Subject: Riveting machine for round covers

We are a small firm that builds assembly machines to order, each for a single customer. Makers of electrical goods keep asking us for a machine that rivets their rear covers. Today they place loose rivets by hand under a bench press, which is slow and hard on fingers. We expect to build ten a year.

The work is a steel cover like a shallow upturned cup, 86.4 mm inside and 94 mm over its rim. A mica plate and a steel base plate lie on top, and the three layers make 2.2 mm. Two 3.2 mm holes lie on one diameter, 19 mm left and 38 mm right of centre. Between them stands a post 17 mm across and 19 mm high. The whole weighs up to 0.5 kg. The rivets are semi-tubular steel, 3 x 4 mm, with a flat head 5.5 x 0.9 mm, and come loose in bags. Each takes up to 4.9 kN. The tail must roll over evenly and the mica must not crack.

The operator stands, and loads the cover in the open, between 1.0 and 1.25 m above the floor. Nobody should handle rivets one by one. From start to finished cover, allow 5 s.

The machine may take 1.2 x 0.9 m of floor, 2.25 m of height and 350 kg. It is rolled between work cells, then must stand firm. There is mica dust about. Each cell has single-phase 230 V, of which we may use 150 W, and air at 6 bar.

Hands must be safe while it works, and nothing may drop when air or power fails. ISO 12100 and IEC 60204-1 apply.

Material and bought parts should stay under €15,000 a machine. We have welders, lathes, mills and a paint booth, and suppliers for castings, sheet metal, mouldings, printed parts, hardening, grinding, controls and pneumatics.

The designer's answer:

## What one cover asks for

Two rivets at 4.9 kN make 9.8 kN. Each leaves 4 − 2.2 = 1.8 mm of tail to roll. That load should close inside a press frame, so that the cabinet carries little more than weight. Everything else is light: loose rivets to sort, and half a kilogram to carry in and out.

## Force, time and hands

| Choice | Worked at the limits | Verdict |
|---|---|---|
| Plain air cylinder | 9,800 / 0.6 = 16,300 mm², so 160 bore; 2.0 l of compressed air per 100 mm stroke | Too large and thirsty |
| Electric press | 9.8 kN over 8 mm is only 78 J, but needs a 10 kN screw drive with a brake | Dearer, and the cells have air |
| **Air-over-oil booster, 63 bore** | 0.50 l forward; full force over the last 8 mm only | Chosen |
| One rivet at a time | 5.0 s before valve delays, 0.23 s of it for a cross slide | No margin |
| **Both rivets together** | 3.0 s | Chosen |
| Interlocked door | Opened and shut for every cover | Slows loading |
| Light curtain | Also protects bystanders | Dearer |
| **Two-hand start** | Occupies both hands | Chosen |

The 3.0 s is 1.28 s for the slide (2 x 160 mm at 250 mm/s), 0.6 s approach, 0.47 s power stroke and 0.67 s return.

## A press that closes on itself

The booster's intensifier multiplies pressure by (63 / 25)² = 6.35. On 3,117 mm² that gives 11.9 kN from 6 bar. A 27.5 mm plunger would give 9.8 kN and leave nothing for seal friction. The air regulator is turned up from 4.9 bar until a load cell under the punches reads 9.8 kN, then locked. The booster's oil reservoir stands behind the intensifier; on top, it would bring the machine to about 2.23 m, right under the limit.

Base, two 20 mm sides, rear plate and top plate form the frame. At the sides' screw holes below the throat, nominal stress is about 17 MPa. The base, without the table's help, sees about 35 MPa where the slide's bed ends (9.8 kN x 82 mm). Stiffness governs: with the base bolted to the table, I estimate 0.09 mm of opening, against my own limit of 0.1 mm.

The ram coupling presses face to face and floats 0.5 mm each way on shoulder screws. Two profile rails, 100 mm apart, guide the head. The cover sits on the ram's axis, which puts the rivets' midpoint 9.5 mm off it: 9.8 kN x 9.5 mm = 93 N m of tipping. The 76 mm coupling face keeps the resultant well inside it, but rod and guides share that moment.

Each punch ends in a 4.8 mm face: 4,900 / 18.1 = 271 MPa, hence hardened tool steel.

## From a bag of rivets to the hole

Each punch has its own 200 mm vibratory bowl. The last half turn is level and 5.4 mm wide, one rivet head. In its second half runs a 3.2 mm slot. A rivet that drops in shank first hangs with its 0.9 mm head below a wiper set 1.2 mm up; the wiper tips others back.

A chute and a gravity track follow. The track's 35° slope moves rivets up to a friction of tan 35° = 0.70. A gate with a Z-shaped groove releases one per stroke.

Two sprung jaws catch it under the punch. Their carrier shares the head rails. The ram lifts it through the last 35 mm of its return, level with the tracks and 30 mm clear of the cover's post. On the way down the carrier lands on a stop and the punch pushes the rivet through. A 2.9 mm pilot pin lines up the layers and retreats before the rivet. A polished trough in the anvil rolls the tail.

## Bringing the work out

A 160 mm slide puts the cover's rear edge 73 mm in front of the ram plate. Its four carriages have wipers against mica dust. They take press load until a 0.05 mm gap closes and the slide settles on a hardened block. The right anvil stands 11 mm beyond the block's edge, so the right carriages keep a share; even all 9.8 kN would put only about 2.8 kN on one, rated at 11.4 kN.

Two reducers on the slide's valve pass 3.5 bar, so that it pushes with 70 N. At 6 bar it would be 121 N, too much for a hand caught in its way; a powered guard is usually allowed 75 N.

| Axis | Needs | Has |
|---|---|---|
| Ram | 9.8 kN | 11.9 kN at 6 bar, before seal friction |
| Slide | 6 kg to 0.25 m/s in 10 mm: 19 N plus friction | 70 N in, 60 N out, at 3.5 bar |
| Gates | Friction of a few rivets | 55 N out, 41 N back, at 4.9 bar |
| Bowls | Resonance near 100 Hz | Three leaves, 3,550 N m/rad: just over 100 Hz; 45 W magnet |
| Jaw carrier | To stay on its stop | Its weight and a 3 to 17 N spring |

## Materials and processes for ten a year

Ten sets repay no casting patterns or moulds. Flat plate, bar and tube also serve the cost aim.

| Pieces | Material | Process and its demand |
|---|---|---|
| Cabinet frame | S235 tube, 40 x 2 | Sawn, welded; rivet nuts in thin walls |
| Doors, side panels | DC01, 1.5 mm | Laser-cut, folded to pans |
| Table | S235, 15 mm | Laser-cut, milled; 25 mm would add 59 kg and break the mass limit |
| Press frame | C45 | Laser-cut from ground plate, milled |
| Head plates, lugs, jaw holders | C45, nickel plated | Milled, mostly in two set-ups |
| Punches, jaws, anvils, gates | O1 | Machined soft, hardened (jaws at the nose only), ground where they fit or slide |
| Coupling; guide bushes | 42CrMo4; phosphor bronze | Turned |
| Slide plates, decks, bowls, chutes | 6061-T6 | Laser-cut, turned or milled |
| Tracks | 304 | Laser-cut; channel milled open, in halves |
| Feeder bases | S235 | Turned; heavy on purpose |
| Leaf springs | Spring steel | Laser-cut from hardened strip |

I buy the booster, rails, cylinders, valves, magnets, castors, screen and all control gear.

## Wires and hoses

Controls and valves share one plate: the controls face the front doors, the valves the rear ones. Most hoses and leads rise through grommets behind the press's rear plate. Four 8 mm hoses feed the booster; 4 mm tubes serve the slide and gates. Doors, side panels and table have earth straps.

## Building and servicing

1. Weld and coat the frame; fit castors, controls, panels, doors and table.
2. Build the press on the bench around its rear plate, the datum. Ten pairs of pieces have their dowel holes reamed together and stay paired.
3. Lower in the booster, set the shut height, and mount the press.
4. Add slide cylinder, shelves, tracks and feeders; pipe, bleed, set the press force and tune.

With the slide out and a nozzle off, a punch drops out through its bush once its set screw is slack.

## Check against the brief

| Target | Verdict |
|---|---|
| 4.9 kN per rivet | To be tested: 11.9 − 9.8 = 2.1 kN, or 17% of the thrust, is there for seal friction, which has to be measured |
| Even tail, whole mica | To be tested |
| No rivets handled singly | To be tested: sorting rate and jams at the wiper are unproven |
| 5 s | To be tested; 3.0 s calculated without valve delays |
| Cover up to 0.5 kg | Met; included in the slide's 6 kg |
| Loading in the open, 1.0 to 1.25 m | Met: 1.126 m |
| 1.2 x 0.9 m | Met: 1.00 x 0.79 m, castors turned outward |
| 2.25 m high | Met: 2.04 m |
| 350 kg | To be weighed: the pieces add up to about 312 kg |
| Rolls, then stands firm | Partly shown: four castors with levelling feet, rated 500 kg, carry about 312 kg; tipping while it is rolled, with the castors turned inward, is still to be worked out |
| 230 V, 150 W | To be tested: 90 W of magnets and 46 W at 24 V leave 14 W for losses |
| 6 bar air | To be tested with the force: 9.8 kN takes 4.95 bar plus whatever seal friction adds |
| Mica dust | To be tested: the carriages have wipers, but tracks, sensors and the cabinet's floor vents lie open; covers and vent filters have yet to be drawn |
| Safe hands | Not met: ram and jaws lack the guard described below. Stopping is to be tested too: at 1.6 m/s, the nearer button's 340 mm to the ram plate allows 0.21 s to stop, and its 260 mm to the slide 0.16 s |
| Nothing drops | To be tested: a check valve holds the ram |
| ISO 12100, IEC 60204-1 | To be assessed |
| €15,000 | Not costed: the parts list must be priced before release; served by the bought booster, flat stock and two-hand start |

Weak spots remain. Two-hand start does not protect a bystander, and the ram's return and the slide's way out run without the buttons held. Before release, ram and jaws need a fixed guard that the slide closes, interlocked so that the ram moves only then. Still to be worked out are its openings around the two tracks and their hangers, the plate with which the slide shuts it without hindering loading, and the safety switch that proves it shut. The model has no guard or interlock yet. Whether the slide's 70 N spares a hand caught there has to be measured; a still gentler push may cost cycle time. Frame opening must be measured on the first machine. Matched pieces cannot be swapped singly. The part sensors read bright faces on the nest, which must be kept clean.

design.py (build123d, millimetres) builds the pieces and their assembly, and ends with product, the parts list, where each made piece names the folder of its shop programs. Its other words: bodies: what moves as one, the first standing still; joins: how the copies of a body hold; joints: a tree, each at 0 in the pose drawn; stops: copies that meet at the end of a range; followers: pushed along until they touch; springs: their two ends; cables: drawn only; order: each copy with the way it comes from, and how far; show: about six seconds of the product at work; carries: the load of its use; yearly: how many are made in a year; spec: the ratings, loads, sizes and flows of such a product; drives: what moves each axis; tools: tool points with their payload; tolerances: datums, sizes and fits that matter, by piece. Part 1 of 5:

FILE: design.py
"""Twin-feed automatic riveter: an air-over-oil press with two bowl feeders and a fixture slide, on a cabinet."""
import functools
import itertools
import math

from build123d import *


# Metric screws: pitch, fine pitch, clearance hole, counterbore, cap head, key, nut across flats
PITCH = {2.5: 0.45, 3: 0.5, 4: 0.7, 5: 0.8, 6: 1, 8: 1.25, 10: 1.5, 14: 2, 16: 2}
FINE = {5: 0.5, 8: 1, 10: 1}
CLEAR = {2.5: 2.7, 3: 3.4, 4: 4.5, 5: 5.5, 6: 6.6, 8: 9, 10: 11, 16: 17.5}
SINK = {4: 8, 5: 9.5, 6: 11, 8: 14.5, 10: 17}
HEAD = {2.5: 4.5, 3: 5.5, 4: 7, 5: 8.5, 6: 10, 8: 13, 10: 16, 16: 24}
KEY = {2.5: 2, 3: 2.5, 4: 3, 5: 4, 6: 5, 8: 6, 10: 8, 16: 14}
FLATS = {2.5: 5, 3: 5.5, 4: 7, 5: 8, 6: 10, 8: 13, 10: 16, 14: 21, 16: 24, 24: 36}
NUT = {2.5: 2, 3: 2.4, 10: 8.4, 14: 12.8, 24: 21.5}
THIN_NUT = {5: 2.5, 6: 3, 8: 4, 10: 5, 16: 8}
LOCK_NUT = {4: 5}
RIVET_NUT = {3: (5, 8, 0.8, 3.7, 3.2, 6.9), 5: (7, 10, 1, 5.6, 3.5, 9)}  # hole, head, its thickness, neck, and where the thread starts and ends once set
CLINCH_HOLE = 4.2  # M3 self-clinching nuts
LEAD_IN, TIGHT, SNUG = 0.3, 0.03, 0.02  # a dowel's seat is reamed so much under size, a thin one's less
EDGE_BREAK = 0.2  # on cut edges that a hand meets
DOWEL_SLOT = (4, 3)  # for the second of two 3 mm dowels, lengthwise toward the first
G_QUARTER = 13.157  # G1/4 air ports

# Cabinet
CAB_W, CAB_D, CAB_Y = 1000, 750, -125
TABLE, TABLE_T = 1000, 15
TUBE, TUBE_WALL, TUBE_R = 40, 2, 3
CASTER_TALL, CASTER_IN, CASTER_PLATE, CASTER_PLATE_T, CASTER_HOLES = 103, (80, 50), 90, 7, 35
WHEEL_D, WHEEL_W, WHEEL_TRAIL, FOOT_OFFSET = 63, 30, 38, 26
PAD, PAD_T = 130, 15
FRAME_LOW = CASTER_TALL + PAD_T
FRAME_TALL = TABLE - TABLE_T - FRAME_LOW
INNER_W, INNER_D, INNER_TALL = CAB_W - 2 * TUBE, CAB_D - 2 * TUBE, FRAME_TALL - 2 * TUBE
BEARER_X, STRUT, VENT = 170, 20, 3.5
TAB, TAB_T, TAB_X = 40, 8, (-435, 0, 435)
TAB_Y = (INNER_D - TAB) / 2
SHEET, PAN, RETURN = 1.5, 20, 14  # sheet is bent at a radius of one thickness
FLOOR_Z = FRAME_LOW + TUBE_R
FLOOR_TOP = FLOOR_Z + SHEET
DOOR_GAP, DOOR_PLAY = 2.5, 0.4
DOOR_W, DOOR_TALL, DOOR_X = (INNER_W - TUBE) / 2 - 2 * DOOR_GAP, INNER_TALL - 2 * DOOR_GAP - DOOR_PLAY, (INNER_W + TUBE) / 4
PIVOT_IN, FLANGE_HOLE, DOOR_SWING = 25, 12, 135  # concealed pivots
PIVOT_X = DOOR_X + DOOR_W / 2 - PIVOT_IN
PIVOT_D, PIVOT_L, PIVOT_HOLE = 8, 6, 8.3
HANDLE_W, HANDLE_TALL, HANDLE_X, HANDLE_SCREW = 38, 95, 69, 52
CATCH_SLOTS, CATCH_BACK = 17.5, 7.4
PANEL_SCREWS, PANEL_HOLE, SIDE_HOLE, PANEL_GAP = (-320, 0, 320), 6, 7, 1.5
SIDE_PANEL_W = INNER_D - 2 * (RIVET_NUT[5][2] + PANEL_GAP)
POCKET_AT, POCKET_W, POCKET_DEPTH, POCKET_WINDOW, SWITCH_W, SWITCH_DEPTH = (150, 250), 110, 36, 100, 46, 60  # the main switch, 800 above the floor
INLET_X, INLET_Y, INLET_SCREW = 420, 30, 20  # mains and air come in through the floor
DRAIN_X, DRAIN_Y = 380, 300  # they drain the floor when it is washed for coating, and take the router's screws

# Press frame
PRESS_W, PLATE_T, BASE_T, SIDE_TALL = 200, 20, 25, 450
TOP_H = BASE_T + SIDE_TALL
BASE_W, BASE_FRONT, BASE_BACK, BED_T, BED_FRONT, BED_W, BED_BACK = 280, -70, 230, 15, -245, 190, 82
BED_R, RIB_W, RIB_FRONT = 11, 110, 33  # behind the backing block the base keeps its full thickness between the carriages
NOSE_Y, THROAT_Y, BACK_Y, WALL_Y = -52, 85, 225, 90
NOSE_H, THROAT_H, THROAT_R = 384, 288, 20
SIDE_X, INSIDE_X = (PRESS_W - PLATE_T) / 2, PRESS_W / 2 - PLATE_T
WINDOW_W, WINDOW_H, WINDOW_R = 70, (126, 374), 12
FOOT_SCREWS, CROWN_SCREWS = (103, 133, 207), (-34, 40, 207)
WALL_SCREWS_H, WALL_DOWELS_H, WALL_DOWEL_X, WALL_SCREW_X = (85, 225, 415), (120, 385), 60, 35
WALL_MIDDLE = WALL_Y + PLATE_T / 2
BASE_HOLES_Y = (WALL_MIDDLE, 214)  # for the rear plate's dowels, and a second pair that holds the base on the mill
ANCHOR_X, ANCHOR_Y = 120, (105, 195)
BED_SCREW_X, BED_SCREW_Y = 35, (-220, -100)
COVER_HOLE_X, COVER_HOLE_H = 61, (183, 435)
WAY_X, WAY_Y, WAY_D, CORD_Y, SIDE_WAY_H = 56, 178, 36, 146, 335  # cable ways
SIDE_WAY_Y, CORD_WAY, HOSE_WAY = 190, 15, 50

# Profile rail, size 15
RAIL_W, RAIL_WAIST, RAIL_PITCH, RAIL_HOLES, RAIL_SINK = 15, 11, 60, 5, 5.3
CARRIAGE_TALL, CARRIAGE_GAP, CARRIAGE_W, CARRIAGE_L, CARRIAGE_BLOCK, CARRIAGE_HOLES = 28, 4.3, 34, 61.4, 39.4, 13
HEAD_RAIL_X, HEAD_RAIL_L, HEAD_RAIL_H = 50, 270, 259
BED_RAIL_X, BED_RAIL_L, BED_RAIL_Y = 75, 310, -80
# The left rail of each pair is the master: it and its carriages are pushed against pins before they are screwed down
PIN_D, PIN_L, PIN_OUT, PIN_HOLE, HEAD_PINS_H, BED_PINS_Y, CARRIAGE_PINS = 5, 12, 3, 10, (150, 360), (-215, 55), 11
RAIL_PIN, CARRIAGE_PIN = (RAIL_W + PIN_D) / 2, (CARRIAGE_W + PIN_D) / 2

# Booster: 63 bore, 100 stroke, 1.2 tonnes at 6 bar, regulated to 1. Heights from its flange.
BORE, STROKE, RAM_UP, PRESS_FORCE = 63, 100, 60, 9800
RAM_DOWN = STROKE - RAM_UP
BOOSTER_H = TOP_H + BASE_T
FLANGE, FLANGE_T, FLANGE_HOLES, FLANGE_PILOT = 100, 20, 40, 45
BARREL_Z, BLOCK_Z, CAP_Z, TANK_Z = (50, 210), (210, 248), (408, 435), (515, 534)
BLOCK_W, LOW_CAP, TIE_ROD, TANK_D, TANK_Y = 85, 78, 30, 75, 115
ROD_D, ROD_THREAD, ROD_THREAD_L, ROD_END_H = 30, 24, 60, 350
PLUNGER_D, PLUNGER_STROKE, POWER_STROKE, CHECK_VALVE_L, HOSE_X = 25, 70, 8, 45, 18
BARREL_D, PISTON_L = BORE + 9, BARREL_Z[1] - BARREL_Z[0] - STROKE
ROD_FLATS, ROD_FLATS_Z = 27, (66, 80)  # for the spanner that sets the shut height
STROKE_SWITCH_Z, STROKE_SWITCH_L = BARREL_Z[0] + PISTON_L / 2 + 4, 28  # it calls the power stroke 4 above the bottom

# Head
PUNCH_X = (-19, 38)
HEAD_T, HEAD_W, HEAD_TALL, GROOVE = 15, 145, 60, 3
RAM_H, CARRIER_H, LIFT = 301, 194, 35
HEAD_BACK = WALL_Y - CARRIAGE_TALL
HEAD_FRONT = HEAD_BACK - HEAD_T
HEAD_SCREW_X, HEAD_GRIP = 23, 9.5
RAM_PLATE_W, PRESSURE_W, RAM_FRONT = 130, 122, -40
RAM_TOP_H, GUIDE_H = RAM_H + HEAD_T / 2, CARRIER_H + HEAD_T / 2
PRESSURE_SCREWS = (50, 28)
HOLDER_W, HOLDER_D, HOLDER_T, HOLDER_SLOT = 100, 40, 19, 8
HOLDER_SCREWS, HOLDER_DOWELS = ((-38, 11), (9.5, -11), (9.5, 11)), ((-38, -11), (24, 12))
COUPLING_D, COUPLING_FLANGE, COUPLING_T, COUPLING_TALL, COUPLING_HOLES = 42, 76, 16, 54, 20.5
COUPLING_H, COUPLING_THREAD = RAM_TOP_H + HEAD_T, 32
SHOULDER_D, SHOULDER_L, SHOULDER_THREAD, COUPLING_PLAY = 8, 10, 11, 0.1  # ISO 7379 screws
GUIDE_X, GUIDE_FRONT, LEDGE_FRONT, LEDGE_Y = (-42, 69), -26, 26, 37
GUIDE_SCREWS, GUIDE_DOWELS = (-33, 9.5, 52), (-10, 36)
BUSH_D, BUSH_L, BUSH_TIGHT = 16, 21.5, 0.05
BUSH_TAIL, BUSH_TAIL_L = 15, 34.5
LUG_W, LUG_WING, LUG_BACK, SPRING_Y, LIFT_Y = 24, 64, 142, 128, 76
LUG_DROP = (HEAD_TALL - HEAD_T) / 2
LUG_FOOT = 12
RAM_LUG_H, CARRIER_LUG_H = RAM_H - HEAD_TALL / 2, CARRIER_H - HEAD_TALL / 2
PRELOAD_TOP_H, PRELOAD_L = 307, 55
SPIGOT_D, SPIGOT_L, SPIGOT_GRIP = 16, 28, 12.5  # long enough to keep the spring from buckling
STOP_BLOCK_H, STOP_SCREW_X = 107, 6
HEAD_SPRING = dict(wire=1.25, outer=19.5, active_coils=19, free_length=120, fitted_length=RAM_LUG_H - NUT[14] - CARRIER_LUG_H - HEAD_T)
RAM_SENSOR_X, RAM_SENSOR_H = 62.5, 376  # at the top of the stroke
PART_SENSOR_X, PART_SENSOR_H = 35, 111
SENSOR_Y, SENSOR_L = WALL_Y - 3.5, 36

# Rivet 3 x 4, and the channel that carries it by its flat head: two heads are too thick to overlap in it
RIVET_D, RIVET_L, RIVET_HEAD, RIVET_K = 3, 4, 5.5, 0.9
SHANK_SLOT, SHANK_ROOM, HEAD_SLOT, HEAD_ROOM = 3.4, 4.4, 6, 1.2
FUNNEL, FUNNEL_L = 0.8, 6  # each mouth of the channel is so much wider on every side
WORK_H, WORK_LAYERS = 126, (0.8, 0.6, 0.8)
WORK_HOLE = 3.2
PUNCH_D, PUNCH_PLAY, PUNCH_TIP, PUNCH_NECK = 12, 0.04, 5.4, 24.5
PUNCH_FLAT, PUNCH_FLAT_L, SET_SCREW_L = 5, 8, 6
PUNCH_SEAT_PLAY = 0.01  # its end is a close fit in the holder, so that the set screw leaves it in line with its bush
HOLDER_H = RAM_TOP_H - HEAD_T - HOLDER_T
PUNCH_L = HOLDER_H + HOLDER_T - WORK_H - RIVET_K - RAM_DOWN

# Jaws. Heights from the rivet's seat.
SEAT_H = 143
JAW_W, JAW_TIP, JAW_NOSE, JAW_HEEL, JAW_TOP, JAW_HORN = 12, -3, 7.5, 37, 54.7, 34
JAW_STEPS = (BUSH_TAIL / 2, 14, 24)  # horn, shank and heel
JAW_LAND, JAW_RELIEF = 30, 8.2
JAW_PIVOT_Y, JAW_PIVOT_Z, JAW_PIN, JAW_SPRING_Y, JAW_OPEN = 12, 49, 4, 19.5, 3.85
JAW_HOLDER_W, JAW_HOLDER_D, JAW_ROOF, JAW_HOLDER_SCREWS = 30, 50, 3, ((10.5, -19), (-10.5, 19))
JAW_EYE = JAW_PIN + 0.05
JAW_SPRING = dict(wire=0.7, outer=6, active_coils=10, free_length=20, fitted_length=16)
JAW_POCKET, JAW_SPRING_Z = 6.4, GUIDE_H - JAW_SPRING["fitted_length"] - SEAT_H
SEAT_X, SEAT_RIM, JAW_MOUTH = (-2.9, 2.35), (HEAD_SLOT - RIVET_HEAD) / 2, 43

# Fixture slide
TRAVEL, SLIDE_D, SLIDE_T, SLIDE_CARRIAGE_Y = 160, 140, 12, 35
SLIDE_H = BED_T + CARRIAGE_TALL
FIXTURE_H, FIXTURE_D, FIXTURE_T, FIXTURE_SCREWS, FIXTURE_DOWEL_X = SLIDE_H + SLIDE_T, 120, 20, (47, 45), 75
NEST_H, NEST_D, NEST_T, NEST_SPIGOT, NEST_RISE, NEST_SCREW_Y, NEST_DOWEL_Y = FIXTURE_H + FIXTURE_T, 92, 28, 86.2, 18, 30, 14
NEST_SLOT, NEST_SLOT_Z, NEST_SLOTS = (12, 4), 20, ((-33, -28), (0, -43), (33, -28))  # each slot's x, and the y of its floor
NEST_MAGNET, NEST_MAGNET_Y, NEST_MAGNET_GAP = (10, 5), 19, 0.2
NEST_NOTCH_X, NEST_NOTCH_Y, NEST_NOTCH_R, NEST_NOTCH_DEPTH = PART_SENSOR_X - 9, 10, 4.5, NEST_RISE - 1  # under the work
BACKING_W, BACKING_TOP, BACKING_D, BACKING_STEP, BACKING_SCREWS = 84, 54, 60, 15, (34.5, 18)
BACKING_TALL = CARRIAGE_TALL - 0.05  # ground to suit the carriages: the slide clears it, and settles on it under the press load
ANVIL_D, ANVIL_HEAD, ANVIL_HEAD_T, ANVIL_BORE, ANVIL_GUIDE = 8, 12, 5, 5.2, 6
ANVIL_L = WORK_H - sum(WORK_LAYERS) - NEST_H
NEST_MAGNET_Z = ANVIL_L - NEST_MAGNET_GAP - NEST_MAGNET[1]
CURL_RING, CURL_R, CURL_DEPTH = 3.7, 1, 0.7  # the trough that rolls the rivet's tail
PILOT_D, PILOT_BODY, PILOT_BODY_L, PILOT_NOSE, PILOT_CONE, PILOT_TRAVEL = 2.9, 5, 15, 20.9, 1.5, 14
PILOT_FLARE, PILOT_POINT = (1.8, 0.6), 0.6
PILOT_SPRING = dict(wire=0.4, outer=4.8, active_coils=26, free_length=36, fitted_length=ANVIL_L - ANVIL_GUIDE - PILOT_BODY_L)
PILOT_STEM, PILOT_FOOT = 3.6, 4
PILOT_POST_L = PILOT_FOOT + PILOT_SPRING["fitted_length"] - PILOT_TRAVEL
BUFFER_X, BUFFER_H, BUFFER_STROKE = 15, SLIDE_H + SLIDE_T / 2, 7
CYL_X, CYL_H, CYL_L, CYL_CAP, CYL_TUBE = -143, 45, 212, 12, 17.3
RISER_W, RISER_D, RISER_TALL, RISER_HOLES, FOOT_T, FOOT_HOLE_Y = 42, 20, 25, 16, 4, 18
ARM_H, ARM_Y, ARM_FOOT, ARM_SCREWS = 39, (43, 55), 11, (35, 63)
ROD_END_Y = ARM_Y[0] - 21
CYL_Y = ROD_END_Y - 38 - TRAVEL  # the shoulder behind the cylinder's nose
CYL_PORTS = (CYL_Y - CYL_CAP / 2, CYL_Y - CYL_L + CYL_CAP / 2)
CYL_WAY_X = CYL_X + 22
REED_L, REED_LOOP, REED_LEAD_H = 22, 12, 14  # each switch's lead loops back under it
RISER_Y = (CYL_Y + FOOT_HOLE_Y, CYL_Y - CYL_L - FOOT_HOLE_Y)

# Feed. Sizes named _U run outward from the punch on that side.
TRACK_U, TRACK_SLOPE, TRACK_R, TRACK_TOP_H = 140, 35, 105, 509
TRACK_T, TRACK_RAIL, TRACK_SPINE, TRACK_SCREW = 6, 2, 8, 4.8
TRACK_H = SEAT_H + LIFT
SIN, COS = math.sin(math.radians(TRACK_SLOPE)), math.cos(math.radians(TRACK_SLOPE))
TRACK_RUN = (TRACK_U - TRACK_R * (1 - SIN)) / COS
TRACK_RISE = TRACK_RUN * SIN + TRACK_R * COS
TRACK_LEGS = [TRACK_RUN, (TRACK_R, 90 - TRACK_SLOPE), TRACK_TOP_H - TRACK_H - TRACK_RISE]
SPINE_U, TRACK_SCREW_U = TRACK_U - TRACK_SPINE, TRACK_U - TRACK_SCREW
SHELF_H, SHELF_W, SHELF_TALL, SHELF_T, SHELF_D = 370, 120, 80, 10, 100
GUSSET_T = 8
SHELF_SCREW_Y, SHELF_SCREW_H, DECK_SCREW_X = 25, (320, 344), (186, 208)
SHELF_DOWEL_Y, SHELF_DOWEL_H, STAND_DOWEL_U, STAND_DOWEL_Y = 40, 350, 92, (36, 66)
STAND_U, STAND_W, STAND_TALL, STAND_T, STAND_L, STAND_SCREW_U, STAND_SCREW_Y = 115, 30, 60, 8, 140, 98, (42, 62)
BRACKET, BRACKET_T, BRACKET_L = 30, 5, 36
HANGER, HANGER_U, HANGER_LOW_H, HANGER_PIN_H, HANGER_SCREWS_H = 12, 79, 244, 254, (347, 358)
GATE_H, GATE_U, GATE_TALL, GATE_T, GATE_STROKE = 413, 128, 12, 6, 5
GATE_FOOT, GATE_LAND = 6, 1.6
BODY_TALL, BODY_FRONT, BODY_BACK, BODY_TRACK_SCREWS, BODY_STAND_SCREWS = 54, -30, 16, 20, 10
COMPACT, COMPACT_L, COMPACT_HOLES, COMPACT_ROD, COMPACT_PORTS = 25, 32, 8, 4.5, (7, 26)
EYE_H, EYE_TILT, EYE_SCREWS_H, EYE_SCREW, EYE_D = 465, 22, (456, 462), 11, 20
EYE_L, EYE_TALL = 36, 7
DECK_T, DECK_IN, DECK_OUT, DECK_D, PLATFORM_U, PLATFORM_H = 12, 156, (313, 336), 170, (153, 309), 431
STUD_U, STUD_Y, STUD_TOP_H = (166, 275), 76, 457

# Bowl feeder, size 150. Heights from its base.
FEEDER_U, FEEDER_Y, FEEDER_H = 236.5, 82, 454
DRIVE_D, DRIVE_BASE_D, DRIVE_RIM, DRIVE_BASE_T, DRIVE_TOP, DRIVE_TALL = 150, 152, 19, 29, 92, 111
DRIVE_TOP_D = 147
MOUNT_R, MOUNT_D, MOUNT_ANGLES, LEAF_ANGLES = 60, 15, (30, 150, 270), (30, 150, 270)
LEAF_R, LEAF_W, LEAF_L, LEAF_T, LEAF_HOLES, LEAF_TILT = 52, 20, 66.5, 1.5, 23, 20
CLEAT_TALL, CLEAT_BACK, CLEAT_SCREW, CLEAT_HOLES = 16, 26, 20, 5.5
CLAMP_Y, CLAMP_T = (-10.7, 6.5), 4
LEAF_HALF = (DRIVE_TOP - DRIVE_BASE_T) / 2
MAGNET_FOOT, MAGNET_HOLES, MAGNET_SHIM, ARMATURE_T, AIR_GAP = (72, 24), 31, 1, 10, 0.6
COVER_SCREWS, COVER_SCREW_Z, CORD_AT, CORD_Z, GLAND = (80, 100), 24, (0, 32), 30, 16
COVER_T, COVER_Z, COVER_TALL, COVER_SEAM = 1, DRIVE_RIM + 0.5, DRIVE_TOP - DRIVE_RIM - 2, 1
COVER_SEAT, FEEDER_EARTH_Y = DRIVE_D - 2 * COVER_T - 0.3, 64
BOWL_D, BOWL_TALL, BOWL_FLOOR, BOWL_DOWEL_Y, BOWL_WASHER = 200, 50, 9, 25, 4
LEDGE, HALF_RISES = 10, (4, 4, 4, 5, 7, 0)  # the spiral's half turns; the last is level, and sorts
SORT_R, SORT_WALL, SORT_SLOT, SORT_RAIL = FEEDER_Y - LEDGE / 4, 3, 3.2, 0.8  # its slot's radius, the wall's distance from it, its width and its inner rail
SORT_LEDGE = SORT_WALL + SORT_SLOT / 2 + SORT_RAIL
WIPER_R, WIPER_T, WIPER_START, WIPER_OVERHANG, WIPER_SCREW_R, WIPER_SCREWS = 93, 4, 218, 1.5, 88.5, (228, 280)
OUTLET_Z, OUTLET_X, OUTLET_SCREW, OUTLET_STEP = BOWL_FLOOR + sum(HALF_RISES), 33, (38.5, 6), 0.2
WALL_END_X = 36  # beside the outlet the bowl's wall ends in a land 2 wide
WIPER_Z = OUTLET_Z + HEAD_ROOM
CHUTE_T, CHUTE_R, CHUTE_UNDER, CHUTE_OVER, CHUTE_SCREW, CHUTE_SCREWS, CHUTE_BEVEL = 9, 25, 9, 3, 6.7, (8, 48), 4.2
CHUTE_SEAT_Z = OUTLET_Z - OUTLET_STEP - CHUTE_UNDER
CHUTE_H = TRACK_TOP_H + 1  # the shaking chute clears the fixed track
CHUTE_TALL = FEEDER_H + DRIVE_TALL + OUTLET_Z - OUTLET_STEP - CHUTE_H
CHUTE_LEGS = [CHUTE_TALL - CHUTE_R, (CHUTE_R, -90), FEEDER_U - OUTLET_X - TRACK_U - CHUTE_R]
SHAKE = 0.2

# Screen and switch box
POST, POST_WALL, POST_TALL, POST_AT, POST_TURN, POST_SCREWS, PLUG_T, POST_WAY = 60, 2, 352.5, (359, -130), -20, 19, 10, 24
CONSOLE, CONSOLE_D, CONSOLE_TOP_D, CONSOLE_BAND, CONSOLE_LIP = 240, 120, 80, 65, 18
DOUBLER, DOUBLER_T, POST_WINDOW = (230, 108), 4, 72
CONSOLE_TILT = math.degrees(math.atan2(CONSOLE_D - CONSOLE_TOP_D, CONSOLE - CONSOLE_BAND))
SCREEN, SCREEN_BODY, SCREEN_UP, SCREEN_DEPTH, CONTACT_DEPTH = (196, 140), (184, 128), 90, 30, 44
SCREEN_HOLE = [side + 0.6 for side in SCREEN_BODY]
BUTTON_X, BUTTON_Z, BUTTON_HOLE = (-80, 0, 80), 32, 22.3  # IEC 60947-5-1 22 mm holes
SCREEN_SCREWS, BACK_SCREW_X, BACK_SCREW_Z = (86, 35), 100, (11, CONSOLE - 11)
BOX_AT, BOX_W, BOX_D, BOX_SEAM, BOX_TALL, BOX_SCREW_Y, PALM_Y = (364, -335), 100, 324, 31, 65, 80, 130
BOX_WALL, HOOD_W, HOOD_Z = 3, 64, (72, 76.5)
WELL_W, WELL_Z = 75, BOX_SEAM + BOX_WALL  # each button lies in a well under the hood, out of an elbow's reach (ISO 13851)

# Control plate: x to the right and y up from its middle
PANEL_Y, PANEL_Z, PANEL_W, PANEL_TALL, PANEL_T = -60, 620, 600, 480, 6
PANEL_SCREW_Y, STRUT_Y = 228, PANEL_Y + PANEL_T + RIVET_NUT[5][2]
GRIP_AT, GRIP_L, GRIP_SCREWS = (-28, 222), 270, (-120, 120)
DIN_Y, DIN_L, DIN_SCREWS = (190, 20, -160), 460, (-220, 220)  # EN 60715 rail 35 x 7.5
DUCT_Y, DUCT_L, DUCT_W, DUCT_TALL, DUCT_SLOT, DUCT_SCREWS = (110, -70), 480, 40, 60, 20, (-200, 200)
RISER_DUCT_X, RISER_DUCT_Y, RISER_DUCT_L, RISER_DUCT_SCREWS = 261, 20, 260, (-110, 110)
WIRE_Z = 30
EARTH_AT, EARTH_STUD_Z, STRIP_EARTH_AT, TAG_L = (260, -200), 320, (-250, 165), 17
BOND_X, BOND_Z, TABLE_BOND = (390, 420), (880, 960), (-250, 60)  # earth studs on a panel and on the frame
VALVE_X, VALVE_Y, MANIFOLD_T, MANIFOLD_SCREWS, VALVE_TALL, VALVE_PORTS = (-36, 0, 24, 48), 80, 26, 70, 35, (-11.25, 11.25)
VALVE_W, COIL_X = (46, 22, 22, 22), (-48, -24, *VALVE_X[1:])  # the press valve is two in one body
AIR_UNIT_X, AIR_UNIT_Y, AIR_UNIT_SCREWS, AIR_UNIT_EAR, DUMP_L = 45, -130, 25, 32, 45
AIR_UNIT_END, AIR_UNIT_Z, MANIFOLD_W, BRANCH = 90, 36, 164, 4.5
# Units on the DIN rails: x, rail, width, height, depth
UNITS = {"Mains terminals": (-135, 0, 60, 50, 48), "Signal terminals": (0, 0, 200, 50, 48),
         "Power supply": (-180, 1, 40, 90, 100), "PLC": (-60, 1, 130, 90, 75), "Safety relay": (60, 1, 22.5, 100, 110),
         "Two-hand relay": (95, 1, 22.5, 100, 110), "Relay board": (170, 1, 90, 76, 56),
         "Left controller": (-160, 2, 60, 110, 90), "Right controller": (-60, 2, 60, 110, 90), "Breaker": (180, 2, 36, 85, 70)}


UP, DOWN, RIGHT, LEFT, BACK, FRONT = (0, 0, 1), (0, 0, -1), (1, 0, 0), (-1, 0, 0), (0, 1, 0), (0, -1, 0)
ON = (Align.CENTER, Align.CENTER, Align.MIN)
UNDER = (Align.CENTER, Align.CENTER, Align.MAX)
CUT = Mode.SUBTRACT


# ---------------------------------------------------------------- features

def both(offset, middle=0):
    return (middle - offset, middle + offset)


def grid(*axes):
    """Every combination of the given x, y and z values."""
    return list(itertools.product(*(a if isinstance(a, (tuple, list)) else [a] for a in axes)))


def ring(radius, angles, z):
    return [(radius * math.cos(math.radians(a)), radius * math.sin(math.radians(a)), z) for a in angles]


def facing(points, way=UP):
    return [Plane(p, z_dir=way).location for p in points]


def block(x, y, z, mode=Mode.ADD):
    """A box between two x, two y and two z values."""
    with Locations((min(x), min(y), min(z))):
        Box(abs(x[1] - x[0]), abs(y[1] - y[0]), abs(z[1] - z[0]), align=Align.MIN, mode=mode)


def boss(d, length, points=((0, 0, 0),), way=UP):
    with Locations(*facing(points, way)):
        Cylinder(d / 2, length, align=ON)


def hexagon(flats, length, points=((0, 0, 0),), way=UP, mode=Mode.ADD):
    with BuildSketch(*facing(points, way)) as section:
        RegularPolygon(flats / 2, 6, major_radius=False)
    extrude(section.sketch, amount=length, mode=mode)


def slab(width, depth, radius, z, at=(0, 0), mode=Mode.ADD):
    """A rectangle with round corners, between two z values."""
    with BuildSketch(Plane((*at, z[0]))) as section:
        RectangleRounded(width, depth, radius)
    extrude(section.sketch, amount=z[1] - z[0], mode=mode)


def turned(profile, hollow=None):
    """A body of revolution about z through (diameter, z) points; hollow gives the radius of the arc that starts at a point."""
    points = [(d / 2, z) for d, z in profile]
    with BuildSketch(Plane.XZ) as section:
        if hollow:
            with BuildLine():
                for corner, start, end in zip(profile, points, points[1:] + points[:1]):
                    if corner in hollow:
                        RadiusArc(start, end, hollow[corner])
                    else:
                        Line(start, end)
            make_face()
        else:
            Polygon(*points, align=None)
    revolve(section.sketch, Axis.Z)


def drilled(d, depth, points=((0, 0, 0),), way=UP):
    """Holes into the face that looks along way."""
    with Locations(*facing(points, way)):
        Cylinder(d / 2, depth, align=UNDER, mode=CUT)


def reamed(d, depth, points, way=UP):
    with Locations(*facing(points, way)):
        Cylinder(d / 2, depth, align=UNDER, mode=CUT)
        Cone(d / 2, d / 2 + LEAD_IN, LEAD_IN, align=UNDER, mode=CUT)


def slotted(depth, points, angle, way=UP):
    """A dowel's slot, at this angle to x: it holds across, and takes up the scatter of the dowels' distance."""
    with BuildSketch(*[Plane(p, RIGHT, way) for p in points]) as section:
        SlotOverall(*DOWEL_SLOT, rotation=angle)
    extrude(section.sketch, amount=-depth, mode=CUT)
    with BuildSketch(*[Plane(p, RIGHT, way) for p in points]) as mouth:
        SlotOverall(*[size + 2 * LEAD_IN for size in DOWEL_SLOT], rotation=angle)
    extrude(mouth.sketch, amount=LEAD_IN, dir=-Vector(way), taper=45, mode=CUT)


def tapped(size, depth, points, way=UP, blind=False):
    """Threads at their major diameter; a blind one is drilled three pitches deeper."""
    drilled(size, depth, points, way)
    if blind:
        drilled(size - PITCH[size], depth + 3 * PITCH[size], points, way)


def counterbored(size, depth, points, way=UP):
    drilled(CLEAR[size], depth, points, way)
    drilled(SINK[size], sunk(size), points, way)


def sunk(size):
    return size + 0.5


def tube(side, wall, length, plane):
    """Square tube about the plane's normal, half its length each way."""
    with BuildSketch(plane) as section:
        RectangleRounded(side, side, TUBE_R)
        RectangleRounded(side - 2 * wall, side - 2 * wall, TUBE_R - wall, mode=CUT)
    extrude(section.sketch, amount=length / 2, both=True)


def folded(corners, t, width, plane):
    """Bent sheet whose outside runs through the corners, turning left, half its width each way."""
    outer = [Vector(c) for c in corners]
    normals = [(b - a).normalized().rotate(Axis.Z, 90) for a, b in zip(outer, outer[1:])]
    inner = [p + (m + n) * (t / (1 + m.dot(n))) for p, m, n in zip(outer, normals[:1] + normals, normals + normals[-1:])]
    with BuildSketch(plane) as section:
        Polygon(*[(p.X, p.Y) for p in outer + inner[::-1]], align=None)
        for side, radius in ((outer, 2 * t), (inner, t)):
            fillet([v for v in section.vertices() if any((Vector(v) - p).length < 0.01 for p in side[1:-1])], radius)
    extrude(section.sketch, amount=width / 2, both=True)


def pan(width, tall, t, lip=0, depth=PAN):
    """A panel with its face on z = 0 and four flanges; lip returns the one at +x."""
    x, y = width / 2, tall / 2
    folded([(-x, depth), (-x, 0), (x, 0), (x, depth)] + [(x - lip, depth)] * bool(lip), t, tall - 4 * t, Plane.XZ)
    folded([(-y, depth), (-y, 0), (y, 0), (y, depth)], t, width - 4 * t, Plane.YZ)


def walk(legs, heading=0):
    """Where a path from the origin ends. A leg is a length, or (radius, degrees to the left)."""
    place = Rot(0, 0, heading)
    for leg in legs:
        if isinstance(leg, tuple):
            radius = math.copysign(*leg)
            place = place * Pos(0, radius) * Rot(0, 0, leg[1]) * Pos(0, -radius)
        else:
            place = place * Pos(leg, 0)
    return place


def lane(legs, right, left, heading=0):
    """The strip between two offsets from such a path."""
    def point(done, offset):
        return (walk(done, heading) * Pos(0, offset)).position

    with BuildSketch() as strip:
        with BuildLine():
            for offset, (k, leg) in itertools.product((right, left), enumerate(legs)):
                start, end = point(legs[:k], offset), point(legs[:k + 1], offset)
                if isinstance(leg, tuple):
                    ThreePointArc(start, point(legs[:k] + [(leg[0], leg[1] / 2)], offset), end)
                else:
                    Line(start, end)
            for done in ([], legs):
                Line(point(done, right), point(done, left))
        make_face()
    return strip.sketch


def funnel(mouth, rail, under=FUNNEL):
    """Flares half of the rivet's channel toward the end of its path: the head's slot, then the shank's between rails of this depth."""
    for high, low, depth, flares in ((HEAD_ROOM, 0, HEAD_SLOT / 2, (FUNNEL, under)), (0, -rail, SHANK_SLOT / 2, (0, 0))):
        with Locations(mouth * Pos(-FUNNEL_L, high, -depth) * Rot(0, 0, -90)):
            Wedge(high - low, FUNNEL_L, depth, -flares[0], -FUNNEL, high - low + flares[1], depth, align=None, mode=CUT)


def mirrored(piece, plane):
    with BuildPart() as other:
        mirror(piece, about=plane)
    return other.part


def rail_holes(middle=0):
    return [middle + RAIL_PITCH * (k - RAIL_HOLES // 2) for k in range(RAIL_HOLES)]


def carriage_holes(offset):
    return both(CARRIAGE_HOLES, -offset) + both(CARRIAGE_HOLES, offset)


# ---------------------------------------------------------------- cabinet

def make_corner_post():
    with BuildPart() as post:
        tube(TUBE, TUBE_WALL, FRAME_TALL, Plane.XY)
        drilled(RIVET_NUT[5][0], TUBE_WALL, grid(FLANGE_HOLE - TUBE / 2, TUBE / 2, PANEL_SCREWS), BACK)
    return post.part


def make_long_rail():
    with BuildPart() as rail:
        tube(TUBE, TUBE_WALL, INNER_W, Plane.YZ)
        drilled(RIVET_NUT[5][0], TUBE_WALL, grid(both(PIVOT_X), FLANGE_HOLE - TUBE / 2, TUBE / 2))
    return rail.part


def make_cross_rail():
    with BuildPart() as rail:
        tube(TUBE, TUBE_WALL, INNER_D, Plane.XZ)
        drilled(VENT, TUBE_WALL, [(TUBE / 2, 0, 0)], RIGHT)
    return rail.part


def make_mullion():
    with BuildPart() as mullion:
        tube(TUBE, TUBE_WALL, INNER_TALL, Plane.XY)
        for way in (LEFT, RIGHT):
            drilled(RIVET_NUT[3][0], TUBE_WALL, grid(way[0] * TUBE / 2, PAN + CATCH_BACK - TUBE / 2, both(CATCH_SLOTS)), way)
    return mullion.part


STRUT_L = TABLE - TABLE_T - TUBE - FLOOR_TOP


def make_strut():
    with BuildPart() as strut:
        tube(STRUT, TUBE_WALL, STRUT_L, Plane.XY.offset(STRUT_L / 2))
        drilled(RIVET_NUT[5][0], TUBE_WALL, grid(0, -STRUT / 2, both(PANEL_SCREW_Y, PANEL_Z - FLOOR_TOP)), FRONT)
    return strut.part


def make_caster_plate():
    """Turned over, it serves the next corner."""
    with BuildPart() as plate:
        block((0, PAD), (0, PAD), both(PAD_T / 2))
        tapped(8, PAD_T, grid(*[both(CASTER_HOLES, middle) for middle in CASTER_IN], PAD_T / 2))
    return plate.part


def make_table_tab():
    with BuildPart() as tab:
        Box(TAB, TAB, TAB_T, align=ON)
        tapped(8, TAB_T, [(0, 0, TAB_T)])
    return tab.part


def make_floor_panel():
    with BuildPart() as panel:
        Box(INNER_W, INNER_D, SHEET, align=ON)
        slab(20, 28, 2, (0, SHEET), (INLET_X, INLET_Y - CAB_Y), CUT)  # IEC 60320 C14 inlet
        drilled(CLINCH_HOLE, SHEET, grid(INLET_X, both(INLET_SCREW, INLET_Y - CAB_Y), SHEET))
        drilled(16.5, SHEET, [(-INLET_X, INLET_Y - CAB_Y, SHEET)])
        drilled(CLEAR[5], SHEET, grid(both(DRAIN_X), both(DRAIN_Y), SHEET))
        with BuildSketch(Plane((0, -150, 0))):  # vents for the valves' exhaust and the supply's heat
            with GridLocations(20, 1, 10, 1):
                SlotOverall(100, 6, rotation=90)
        extrude(amount=SHEET, mode=CUT)
    return panel.part


def make_side_panel():
    with BuildPart() as panel:
        pan(SIDE_PANEL_W, DOOR_TALL, SHEET)
        for way in (LEFT, RIGHT):
            drilled(SIDE_HOLE, SHEET, grid(way[0] * SIDE_PANEL_W / 2, PANEL_SCREWS, FLANGE_HOLE), way)
    return panel.part


def make_switch_panel():
    with BuildPart() as panel:
        add(make_side_panel())
        slab(POCKET_WINDOW, POCKET_WINDOW, 6, (0, SHEET), POCKET_AT, CUT)
        chamfer(panel.edges(Select.LAST).filter_by(Plane.XY), EDGE_BREAK)  # a hand reaches through to the main switch
    return panel.part


def make_switch_pocket():
    """It keeps the main switch's handle inside the outline of a cabinet that is wheeled about."""
    with BuildPart() as pocket:
        pan(POCKET_W, POCKET_W, SHEET, depth=POCKET_DEPTH)
        drilled(BUTTON_HOLE, SHEET, way=DOWN)
    return pocket.part


def make_door():
    with BuildPart() as door:
        pan(DOOR_W, DOOR_TALL, SHEET, RETURN)
        slab(HANDLE_W, HANDLE_TALL, 1, (0, SHEET), (DOOR_X - HANDLE_X, 0), CUT)
        chamfer(door.edges(Select.LAST).filter_by(Plane.XY), EDGE_BREAK)
        drilled(CLEAR[3], SHEET, grid(DOOR_X - HANDLE_X, both(HANDLE_SCREW), SHEET))
        for way in (FRONT, BACK):
            drilled(PIVOT_HOLE, SHEET, [(DOOR_X - PIVOT_X, way[1] * DOOR_TALL / 2, FLANGE_HOLE)], way)
    return door.part


def make_table():
    post = Pos(*POST_AT, TABLE_T) * Rot(0, 0, POST_TURN)
    with BuildPart() as table:
        slab(CAB_W, CAB_D, TUBE_R, (0, TABLE_T), (0, CAB_Y))  # its corners are as round as the posts'
        counterbored(8, TABLE_T, grid(TAB_X, both(TAB_Y, CAB_Y), TABLE_T))
        tapped(16, TABLE_T, grid(both(ANCHOR_X), ANCHOR_Y, TABLE_T))
        tapped(8, TABLE_T, grid(both(BED_SCREW_X), BED_SCREW_Y, TABLE_T))
        tapped(5, TABLE_T, grid(both(RISER_HOLES, CYL_X), RISER_Y, TABLE_T) + grid(BOX_AT[0], both(BOX_SCREW_Y, BOX_AT[1]), TABLE_T))
        drilled(CLEAR[6], TABLE_T, [(post * Pos(p)).position for p in grid(both(POST_SCREWS), both(POST_SCREWS), 0)])
        drilled(POST_WAY, TABLE_T, [post.position, (*BOX_AT, TABLE_T)])
        drilled(WAY_D, TABLE_T, grid(both(WAY_X), WAY_Y, TABLE_T))
        drilled(CORD_WAY, TABLE_T, grid(both(WAY_X), CORD_Y, TABLE_T) + grid(CYL_WAY_X, CYL_PORTS, TABLE_T))
    return table.part


# ---------------------------------------------------------------- press frame

def make_press_base():
    """One plate under the frame and the slide, so that the press load closes inside it."""
    with BuildPart() as base:
        block(both(BASE_W / 2), (BASE_FRONT, BASE_BACK), (0, BASE_T))
        block(both(PRESS_W / 2), (BED_FRONT, BASE_FRONT), (0, BED_T))
        with BuildSketch(Plane((0, BED_BACK, BED_T))) as bed:
            Rectangle(BED_W, BED_BACK - BASE_FRONT, align=(Align.CENTER, Align.MAX))
            Rectangle(RIB_W, BED_BACK - RIB_FRONT, align=(Align.CENTER, Align.MAX), mode=CUT)
            fillet(bed.vertices().sort_by(Axis.Y)[2:], BED_R)
        extrude(amount=BASE_T - BED_T, mode=CUT)
        drilled(CLEAR[16], BASE_T, grid(both(ANCHOR_X), ANCHOR_Y, BASE_T))
        counterbored(8, BED_T, grid(both(BED_SCREW_X), BED_SCREW_Y, BED_T))
        counterbored(10, BASE_T, grid(both(SIDE_X), FOOT_SCREWS, 0) + grid(both(WALL_SCREW_X), WALL_MIDDLE, 0), DOWN)
        reamed(8, BASE_T, grid(both(WALL_DOWEL_X), BASE_HOLES_Y, BASE_T))
        reamed(PIN_D - TIGHT, BED_T, grid(RAIL_PIN - BED_RAIL_X, BED_PINS_Y, BED_T))
        tapped(4, BED_T, grid(both(BED_RAIL_X), rail_holes(BED_RAIL_Y), BED_T))
        tapped(6, BED_T, grid(both(BACKING_SCREWS[0]), both(BACKING_SCREWS[1]), BED_T))
        drilled(WAY_D, BASE_T, grid(both(WAY_X), WAY_Y, BASE_T))
        drilled(CORD_WAY, BASE_T, grid(both(WAY_X), CORD_Y, BASE_T))
    return base.part


def make_right_side_plate():
    """x runs to the back, y is the height above the table, and the outer face is on top."""
    with BuildPart() as side:
        with BuildSketch() as outline:
            Polygon((THROAT_Y, BASE_T), (BACK_Y, BASE_T), (BACK_Y, TOP_H), (NOSE_Y, TOP_H), (NOSE_Y, NOSE_H), (THROAT_Y, THROAT_H), align=None)
            fillet(outline.vertices().filter_by_position(Axis.Y, THROAT_H - 1, NOSE_H + 1), THROAT_R)
        extrude(amount=PLATE_T)
        counterbored(8, PLATE_T, grid(WALL_MIDDLE, WALL_SCREWS_H, PLATE_T))
        reamed(8, PLATE_T, grid(WALL_MIDDLE, WALL_DOWELS_H, 0), DOWN)
        reamed(4 - TIGHT, PLATE_T, grid(both(SHELF_DOWEL_Y, FEEDER_Y), SHELF_DOWEL_H, PLATE_T))
        tapped(6, PLATE_T, grid(both(SHELF_SCREW_Y, FEEDER_Y), SHELF_SCREW_H, PLATE_T))
        drilled(WAY_D, PLATE_T, [(SIDE_WAY_Y, SIDE_WAY_H, PLATE_T)])
        for h, way, screws in ((BASE_T, FRONT, FOOT_SCREWS), (TOP_H, BACK, CROWN_SCREWS)):
            tapped(10, 20, grid(screws, h, PLATE_T / 2), way, blind=True)
    return side.part


def make_left_side_plate():
    return mirrored(make_right_side_plate(), Plane.YZ)


def make_rear_plate():
    """The frame's datum, dowelled to base, sides and top. y is the height above the table, and the face that carries the rails is on top."""
    with BuildPart() as plate:
        block(both(INSIDE_X), (BASE_T, TOP_H), (0, PLATE_T))
        slab(WINDOW_W, WINDOW_H[1] - WINDOW_H[0], WINDOW_R, (0, PLATE_T), (0, sum(WINDOW_H) / 2), CUT)
        tapped(4, 10, grid(both(HEAD_RAIL_X), rail_holes(HEAD_RAIL_H), PLATE_T), blind=True)
        reamed(PIN_D - TIGHT, PIN_HOLE, grid(-HEAD_RAIL_X - RAIL_PIN, HEAD_PINS_H, PLATE_T))
        tapped(4, PLATE_T, grid(both(COVER_HOLE_X), COVER_HOLE_H, PLATE_T))
        tapped(5, PLATE_T, grid(RAM_SENSOR_X, RAM_SENSOR_H, PLATE_T))  # M5 x 0.5
        tapped(8, PLATE_T, grid(both(PART_SENSOR_X), PART_SENSOR_H, PLATE_T) + [(-BUFFER_X, BUFFER_H, PLATE_T)])  # M8 x 1
        tapped(10, PLATE_T, [(BUFFER_X, BUFFER_H, PLATE_T)])  # M10 x 1
        counterbored(5, PLATE_T, grid(both(STOP_SCREW_X), STOP_BLOCK_H + HEAD_T / 2, PLATE_T))
        for way in (LEFT, RIGHT):
            tapped(8, 16, grid(way[0] * INSIDE_X, WALL_SCREWS_H, PLATE_T / 2), way, blind=True)
            reamed(8 - TIGHT, 14, grid(way[0] * INSIDE_X, WALL_DOWELS_H, PLATE_T / 2), way)
        tapped(10, 20, grid(both(WALL_SCREW_X), BASE_T, PLATE_T / 2), FRONT, blind=True)  # two screws tie the middle of the base to it against the press load
        for h, way in ((BASE_T, FRONT), (TOP_H, BACK)):
            reamed(8 - TIGHT, 14, grid(both(WALL_DOWEL_X), h, PLATE_T / 2), way)
    return plate.part


def make_top_plate():
    with BuildPart() as plate:
        block(both(PRESS_W / 2), (NOSE_Y, BACK_Y), (0, BASE_T))
        fillet(plate.edges().filter_by(Axis.Z), 0.5)
        reamed(FLANGE_PILOT, BASE_T, [(0, 0, BASE_T)])
        counterbored(10, BASE_T, grid(both(FLANGE_HOLES), both(FLANGE_HOLES), 0), DOWN)
        counterbored(10, BASE_T, grid(both(SIDE_X), CROWN_SCREWS, BASE_T))
        reamed(8, BASE_T, grid(both(WALL_DOWEL_X), WALL_MIDDLE, 0), DOWN)
        drilled(HOSE_WAY, BASE_T, [(0, WAY_Y, BASE_T)])  # for the booster's hoses
    return plate.part


def make_stop_block():
    with BuildPart() as stop:
        block(both(LUG_W / 2), (WALL_Y + PLATE_T, LUG_BACK), (0, HEAD_T))
        tapped(10, HEAD_T, [(0, SPRING_Y, HEAD_T)])
        tapped(5, 8, grid(both(STOP_SCREW_X), WALL_Y + PLATE_T, HEAD_T / 2), FRONT, blind=True)
    return stop.part


# ---------------------------------------------------------------- head

def make_head_slide():
    """The same plate carries the ram and the jaws. Its back lies on z = 0."""
    with BuildPart() as plate:
        Box(HEAD_W, HEAD_TALL, HEAD_T, align=ON)
        block(both(HEAD_W / 2), both(HEAD_T / 2 + 0.02), (HEAD_T - GROOVE, HEAD_T), CUT)
        for d, depth in ((CLEAR[4], HEAD_T), (SINK[4], HEAD_T - HEAD_GRIP)):
            drilled(d, depth, grid(carriage_holes(HEAD_RAIL_X), both(CARRIAGE_HOLES), HEAD_T))
        counterbored(6, HEAD_T, grid(both(HEAD_SCREW_X), 0, 0), DOWN)
        tapped(6, HEAD_T, grid(both(HEAD_SCREW_X), -LUG_DROP, HEAD_T))
        reamed(5 - TIGHT, HEAD_T - GROOVE, [(0, 0, HEAD_T - GROOVE)])
        reamed(PIN_D - TIGHT, PIN_HOLE, grid(CARRIAGE_PIN - HEAD_RAIL_X, both(CARRIAGE_PINS), 0), DOWN)
    return plate.part

def tongue():
    """The screws and the dowel of an edge that stands in a head slide's groove."""
    tapped(6, 13, grid(both(HEAD_SCREW_X), HEAD_FRONT + GROOVE, HEAD_T / 2), BACK, blind=True)
    reamed(5, 12, [(0, HEAD_FRONT + GROOVE, HEAD_T / 2)], BACK)


def make_ram_plate():
    with BuildPart() as plate:
        block(both(RAM_PLATE_W / 2), (RAM_FRONT, HEAD_FRONT + GROOVE), (0, HEAD_T))
        tapped(6, HEAD_T, [(*p, HEAD_T) for p in HOLDER_SCREWS] + grid(*map(both, PRESSURE_SCREWS), HEAD_T))
        reamed(5 - TIGHT, HEAD_T, [(*p, HEAD_T) for p in HOLDER_DOWELS])
        tongue()
    return plate.part


def make_pressure_plate():
    with BuildPart() as plate:
        Box(PRESSURE_W, -2 * RAM_FRONT, HEAD_T, align=ON)
        tapped(6, HEAD_T, grid(both(COUPLING_HOLES), both(COUPLING_HOLES), HEAD_T))
        counterbored(6, HEAD_T, grid(*map(both, PRESSURE_SCREWS), HEAD_T))
    return plate.part


def make_punch_holder():
    """It stays on its dowels: with the slide out and a nozzle off, a punch drops out through its bush once its set screw is slack."""
    with BuildPart() as holder:
        Box(HOLDER_W, HOLDER_D, HOLDER_T, align=ON)
        drilled(PUNCH_D, HOLDER_T, grid(PUNCH_X, 0, HOLDER_T))  # H7
        for x, way in zip(PUNCH_X, (LEFT, RIGHT)):
            block(both(HOLDER_SLOT / 2, x), (-HOLDER_D / 2, 0), (0, HOLDER_T), CUT)
            tapped(6, HOLDER_W / 2 - abs(x), [(way[0] * HOLDER_W / 2, 0, HOLDER_T / 2)], way)
        counterbored(6, HOLDER_T, [(*p, 0) for p in HOLDER_SCREWS], DOWN)
        reamed(5, HOLDER_T, [(*p, HOLDER_T) for p in HOLDER_DOWELS])
    return holder.part


COUPLING_PROFILE = [(COUPLING_FLANGE - 1, 0), (COUPLING_FLANGE, 0.5), (COUPLING_FLANGE, COUPLING_T - 1),
                    (COUPLING_FLANGE - 2, COUPLING_T), (COUPLING_D, COUPLING_T), (COUPLING_D, COUPLING_TALL - 1), (COUPLING_D - 2, COUPLING_TALL)]
PUNCH_PROFILE = [(PUNCH_TIP - 0.6, 0), (PUNCH_TIP, 0.3), (PUNCH_TIP, PUNCH_NECK - 0.5), (PUNCH_D - PUNCH_PLAY, PUNCH_NECK + 2),
                 (PUNCH_D - PUNCH_PLAY, PUNCH_L - HOLDER_T - 1), (PUNCH_D - PUNCH_SEAT_PLAY, PUNCH_L - HOLDER_T),
                 (PUNCH_D - PUNCH_SEAT_PLAY, PUNCH_L - 0.5), (PUNCH_D - 1, PUNCH_L)]
BUSH_PROFILE = [(BUSH_TAIL - 0.7, -BUSH_TAIL_L), (BUSH_TAIL - 0.1, 0.3 - BUSH_TAIL_L), (BUSH_TAIL - 0.1, 0), (BUSH_D + BUSH_TIGHT, 1.5), (BUSH_D + BUSH_TIGHT, BUSH_L)]
SPIGOT_PROFILE = [(SPIGOT_D, 0), (SPIGOT_D, SPIGOT_L - 3), (SPIGOT_D - 3, SPIGOT_L)]


def solid_of(profile):
    return [(0, profile[0][1]), *profile, (0, profile[-1][1])]


def make_ram_coupling():
    """Its face presses, four shoulder screws lift, and it floats 0.5 each way on them: only the rails guide the ram."""
    with BuildPart() as coupling:
        turned(solid_of(COUPLING_PROFILE))
        tapped(ROD_THREAD, COUPLING_THREAD, [(0, 0, COUPLING_TALL)])  # M24 x 2, the booster's rod
        drilled(ROD_THREAD - 2, COUPLING_THREAD + 6, [(0, 0, COUPLING_TALL)])
        for d, depth in ((CLEAR[SHOULDER_D], COUPLING_T), (SINK[SHOULDER_D], COUPLING_T - SHOULDER_L + COUPLING_PLAY)):
            drilled(d, depth, grid(both(COUPLING_HOLES), both(COUPLING_HOLES), COUPLING_T))
    return coupling.part


def make_punch():
    with BuildPart() as punch:
        turned(solid_of(PUNCH_PROFILE))
        block((PUNCH_FLAT, PUNCH_D), both(PUNCH_D), both(PUNCH_FLAT_L / 2, PUNCH_L - HOLDER_T / 2), CUT)
    return punch.part


def lug():
    """A tee that reaches back through the window."""
    with BuildSketch() as outline:
        with Locations((0, HEAD_BACK)):
            Rectangle(LUG_WING, LUG_FOOT, align=(Align.CENTER, Align.MIN))
            Rectangle(LUG_W, LUG_BACK - HEAD_BACK, align=(Align.CENTER, Align.MIN))
        fillet(outline.vertices().group_by(Axis.Y)[1].sort_by(Axis.X)[1:3], 5.5)
    extrude(outline.sketch, amount=HEAD_T)
    drilled(CLEAR[6], LUG_FOOT, grid(both(HEAD_SCREW_X), HEAD_BACK, HEAD_T / 2), FRONT)


def make_ram_lug():
    with BuildPart() as tee:
        lug()
        tapped(14, HEAD_T, [(0, SPRING_Y, HEAD_T)])
        drilled(CLEAR[8], HEAD_T, [(0, LIFT_Y, HEAD_T)])
    return tee.part


def make_carrier_lug():
    with BuildPart() as tee:
        lug()
        tapped(5, HEAD_T, [(0, SPRING_Y, HEAD_T)])
        tapped(8, HEAD_T, [(0, LIFT_Y, HEAD_T)])
    return tee.part


def make_spring_spigot():
    with BuildPart() as spigot:
        turned(solid_of(SPIGOT_PROFILE))
        for d, depth in ((CLEAR[5], SPIGOT_L), (SINK[5], SPIGOT_L - SPIGOT_GRIP)):
            drilled(d, depth, [(0, 0, SPIGOT_L)])
    return spigot.part


def make_carrier_bar():
    with BuildPart() as bar:
        block(both(HEAD_W / 2), (LEDGE_FRONT, HEAD_FRONT + GROOVE), (0, HEAD_T))
        tapped(6, HEAD_T, grid(GUIDE_SCREWS, LEDGE_Y, HEAD_T))
        reamed(5 - TIGHT, HEAD_T, grid(GUIDE_DOWELS, LEDGE_Y, HEAD_T))
        tongue()
    return bar.part


def make_guide_plate():
    with BuildPart() as plate:
        block(GUIDE_X, (GUIDE_FRONT, HEAD_FRONT - 1), (0, HEAD_T))
        chamfer(plate.edges().filter_by(Axis.Z).group_by(Axis.Y)[0], 4)
        reamed(BUSH_D, HEAD_T, grid(PUNCH_X, 0, HEAD_T))
        counterbored(6, HEAD_T, grid(GUIDE_SCREWS, LEDGE_Y, HEAD_T))
        reamed(5, HEAD_T, grid(GUIDE_DOWELS, LEDGE_Y, HEAD_T))
        counterbored(4, HEAD_T, [(x + dx, dy, HEAD_T) for x in PUNCH_X for dx, dy in JAW_HOLDER_SCREWS])
    return plate.part


def make_guide_bush():
    """Its tail centres the jaw holder, and is the stop on which both jaws close. Pressing it in closes the bore to size."""
    with BuildPart() as bush:
        turned(solid_of(BUSH_PROFILE))
        reamed(PUNCH_D + BUSH_TIGHT, BUSH_L + BUSH_TAIL_L, [(0, 0, BUSH_L)])
    return bush.part


def make_jaw_holder():
    """A fork that hangs from z = 0."""
    with BuildPart() as holder:
        Box(JAW_HOLDER_W, JAW_HOLDER_D, HEAD_T, align=UNDER)
        block(both(JAW_W / 2 + 0.1), both(JAW_HOLDER_D / 2), (-HEAD_T, -JAW_ROOF), CUT)
        reamed(BUSH_TAIL, HEAD_T, [(0, 0, 0)])
        drilled(JAW_POCKET, JAW_ROOF, grid(0, both(JAW_SPRING_Y), 0))
        tapped(4, HEAD_T, [(*p, 0) for p in JAW_HOLDER_SCREWS])
        reamed(JAW_PIN - TIGHT, JAW_HOLDER_W, grid(JAW_HOLDER_W / 2, both(JAW_PIVOT_Y), SEAT_H + JAW_PIVOT_Z - GUIDE_H), RIGHT)
    return holder.part


JAW_LEGS, JAW_FUNNEL = [JAW_MOUTH + 2], walk([JAW_MOUTH], TRACK_SLOPE)


@functools.cache
def jaw_body():
    """Half of a nozzle. The rivet's seat is the origin, y is up, and z = 0 meets the other half."""
    horn, shank, heel = JAW_STEPS
    with BuildPart() as jaw:
        with BuildSketch():
            add(lane(JAW_LEGS, -TRACK_RAIL, 4, TRACK_SLOPE))
            with Locations((0, JAW_TIP)):
                Rectangle(JAW_W, JAW_TOP - JAW_TIP, align=(Align.CENTER, Align.MIN))
            Rectangle(2 * JAW_HORN, 200, mode=Mode.INTERSECT)
        extrude(amount=heel, dir=DOWN)
        block((JAW_W / 2, JAW_HORN), (JAW_TIP, JAW_TOP), (-heel, -horn), CUT)
        block(both(JAW_W / 2), (JAW_TIP, JAW_HEEL), (-heel, -shank), CUT)
        block((-JAW_W / 2, JAW_W / 2 + 0.5), (JAW_NOSE + 1.6, JAW_TOP), (-horn, 0), CUT)  # room for the punch and its bush
        block(both(JAW_W / 2), (JAW_LAND, JAW_TOP), (-JAW_RELIEF, 0), CUT)
        slab(JAW_W + 4, 20, 1.6, (-horn, 0), (-1.5, JAW_NOSE + 10), CUT)
        extrude(lane(JAW_LEGS, -6, 0, TRACK_SLOPE), amount=SHANK_SLOT / 2, dir=DOWN, mode=CUT)
        block((-SHANK_SLOT / 2, JAW_W / 2), (JAW_TIP, SEAT_RIM), (-SHANK_SLOT / 2, 0), CUT)  # its end stops the shank under the punch
        extrude(walk([SEAT_X[1]], TRACK_SLOPE) * lane(JAW_LEGS, 0, HEAD_ROOM), amount=HEAD_SLOT / 2, dir=DOWN, mode=CUT)
        block(SEAT_X, (SEAT_RIM, JAW_NOSE), (-HEAD_SLOT / 2, 0), CUT)
        block((0, HEAD_SLOT / 2), (HEAD_SLOT / 2, JAW_NOSE), (-HEAD_SLOT / 2, 0), CUT)
    return jaw.part


@functools.cache
def make_jaw():
    with BuildPart() as jaw:
        add(jaw_body())
        with BuildSketch(Plane.YZ.offset(SEAT_X[0])):  # a 90 degree vee: the rivet hangs plumb from two points of its head, which cams the jaws open
            Polygon((SEAT_RIM - HEAD_SLOT / 2, 0), (SEAT_RIM, -HEAD_SLOT / 2), (SEAT_RIM, 0), align=None)
        extrude(amount=SEAT_X[1] - SEAT_X[0], dir=RIGHT, mode=CUT)
        funnel(JAW_FUNNEL, TRACK_RAIL)
        reamed(JAW_EYE, JAW_W, [(-JAW_W / 2, JAW_PIVOT_Z, -JAW_PIVOT_Y)], LEFT)
        drilled(JAW_POCKET, JAW_TOP - JAW_SPRING_Z, [(0, JAW_TOP, -JAW_SPRING_Y)], BACK)
    return jaw.part


def make_mirrored_jaw():
    return mirrored(make_jaw(), Plane.XY)


def coil(wire, outer, fitted_length, **_):
    with BuildPart() as spring:
        boss(outer, fitted_length)
        drilled(outer - 2 * wire, fitted_length, way=DOWN)
    return spring.part


def make_head_spring():
    return coil(**HEAD_SPRING)


def make_jaw_spring():
    return coil(**JAW_SPRING)


def make_pilot_spring():
    return coil(**PILOT_SPRING)


# ---------------------------------------------------------------- fixture slide

def make_backing_block():
    with BuildPart() as backing:
        Box(BACKING_W, BACKING_D, BACKING_STEP, align=ON)
        Box(BACKING_TOP, BACKING_D, BACKING_TALL, align=ON)
        counterbored(6, BACKING_STEP, grid(both(BACKING_SCREWS[0]), both(BACKING_SCREWS[1]), BACKING_STEP))
    return backing.part
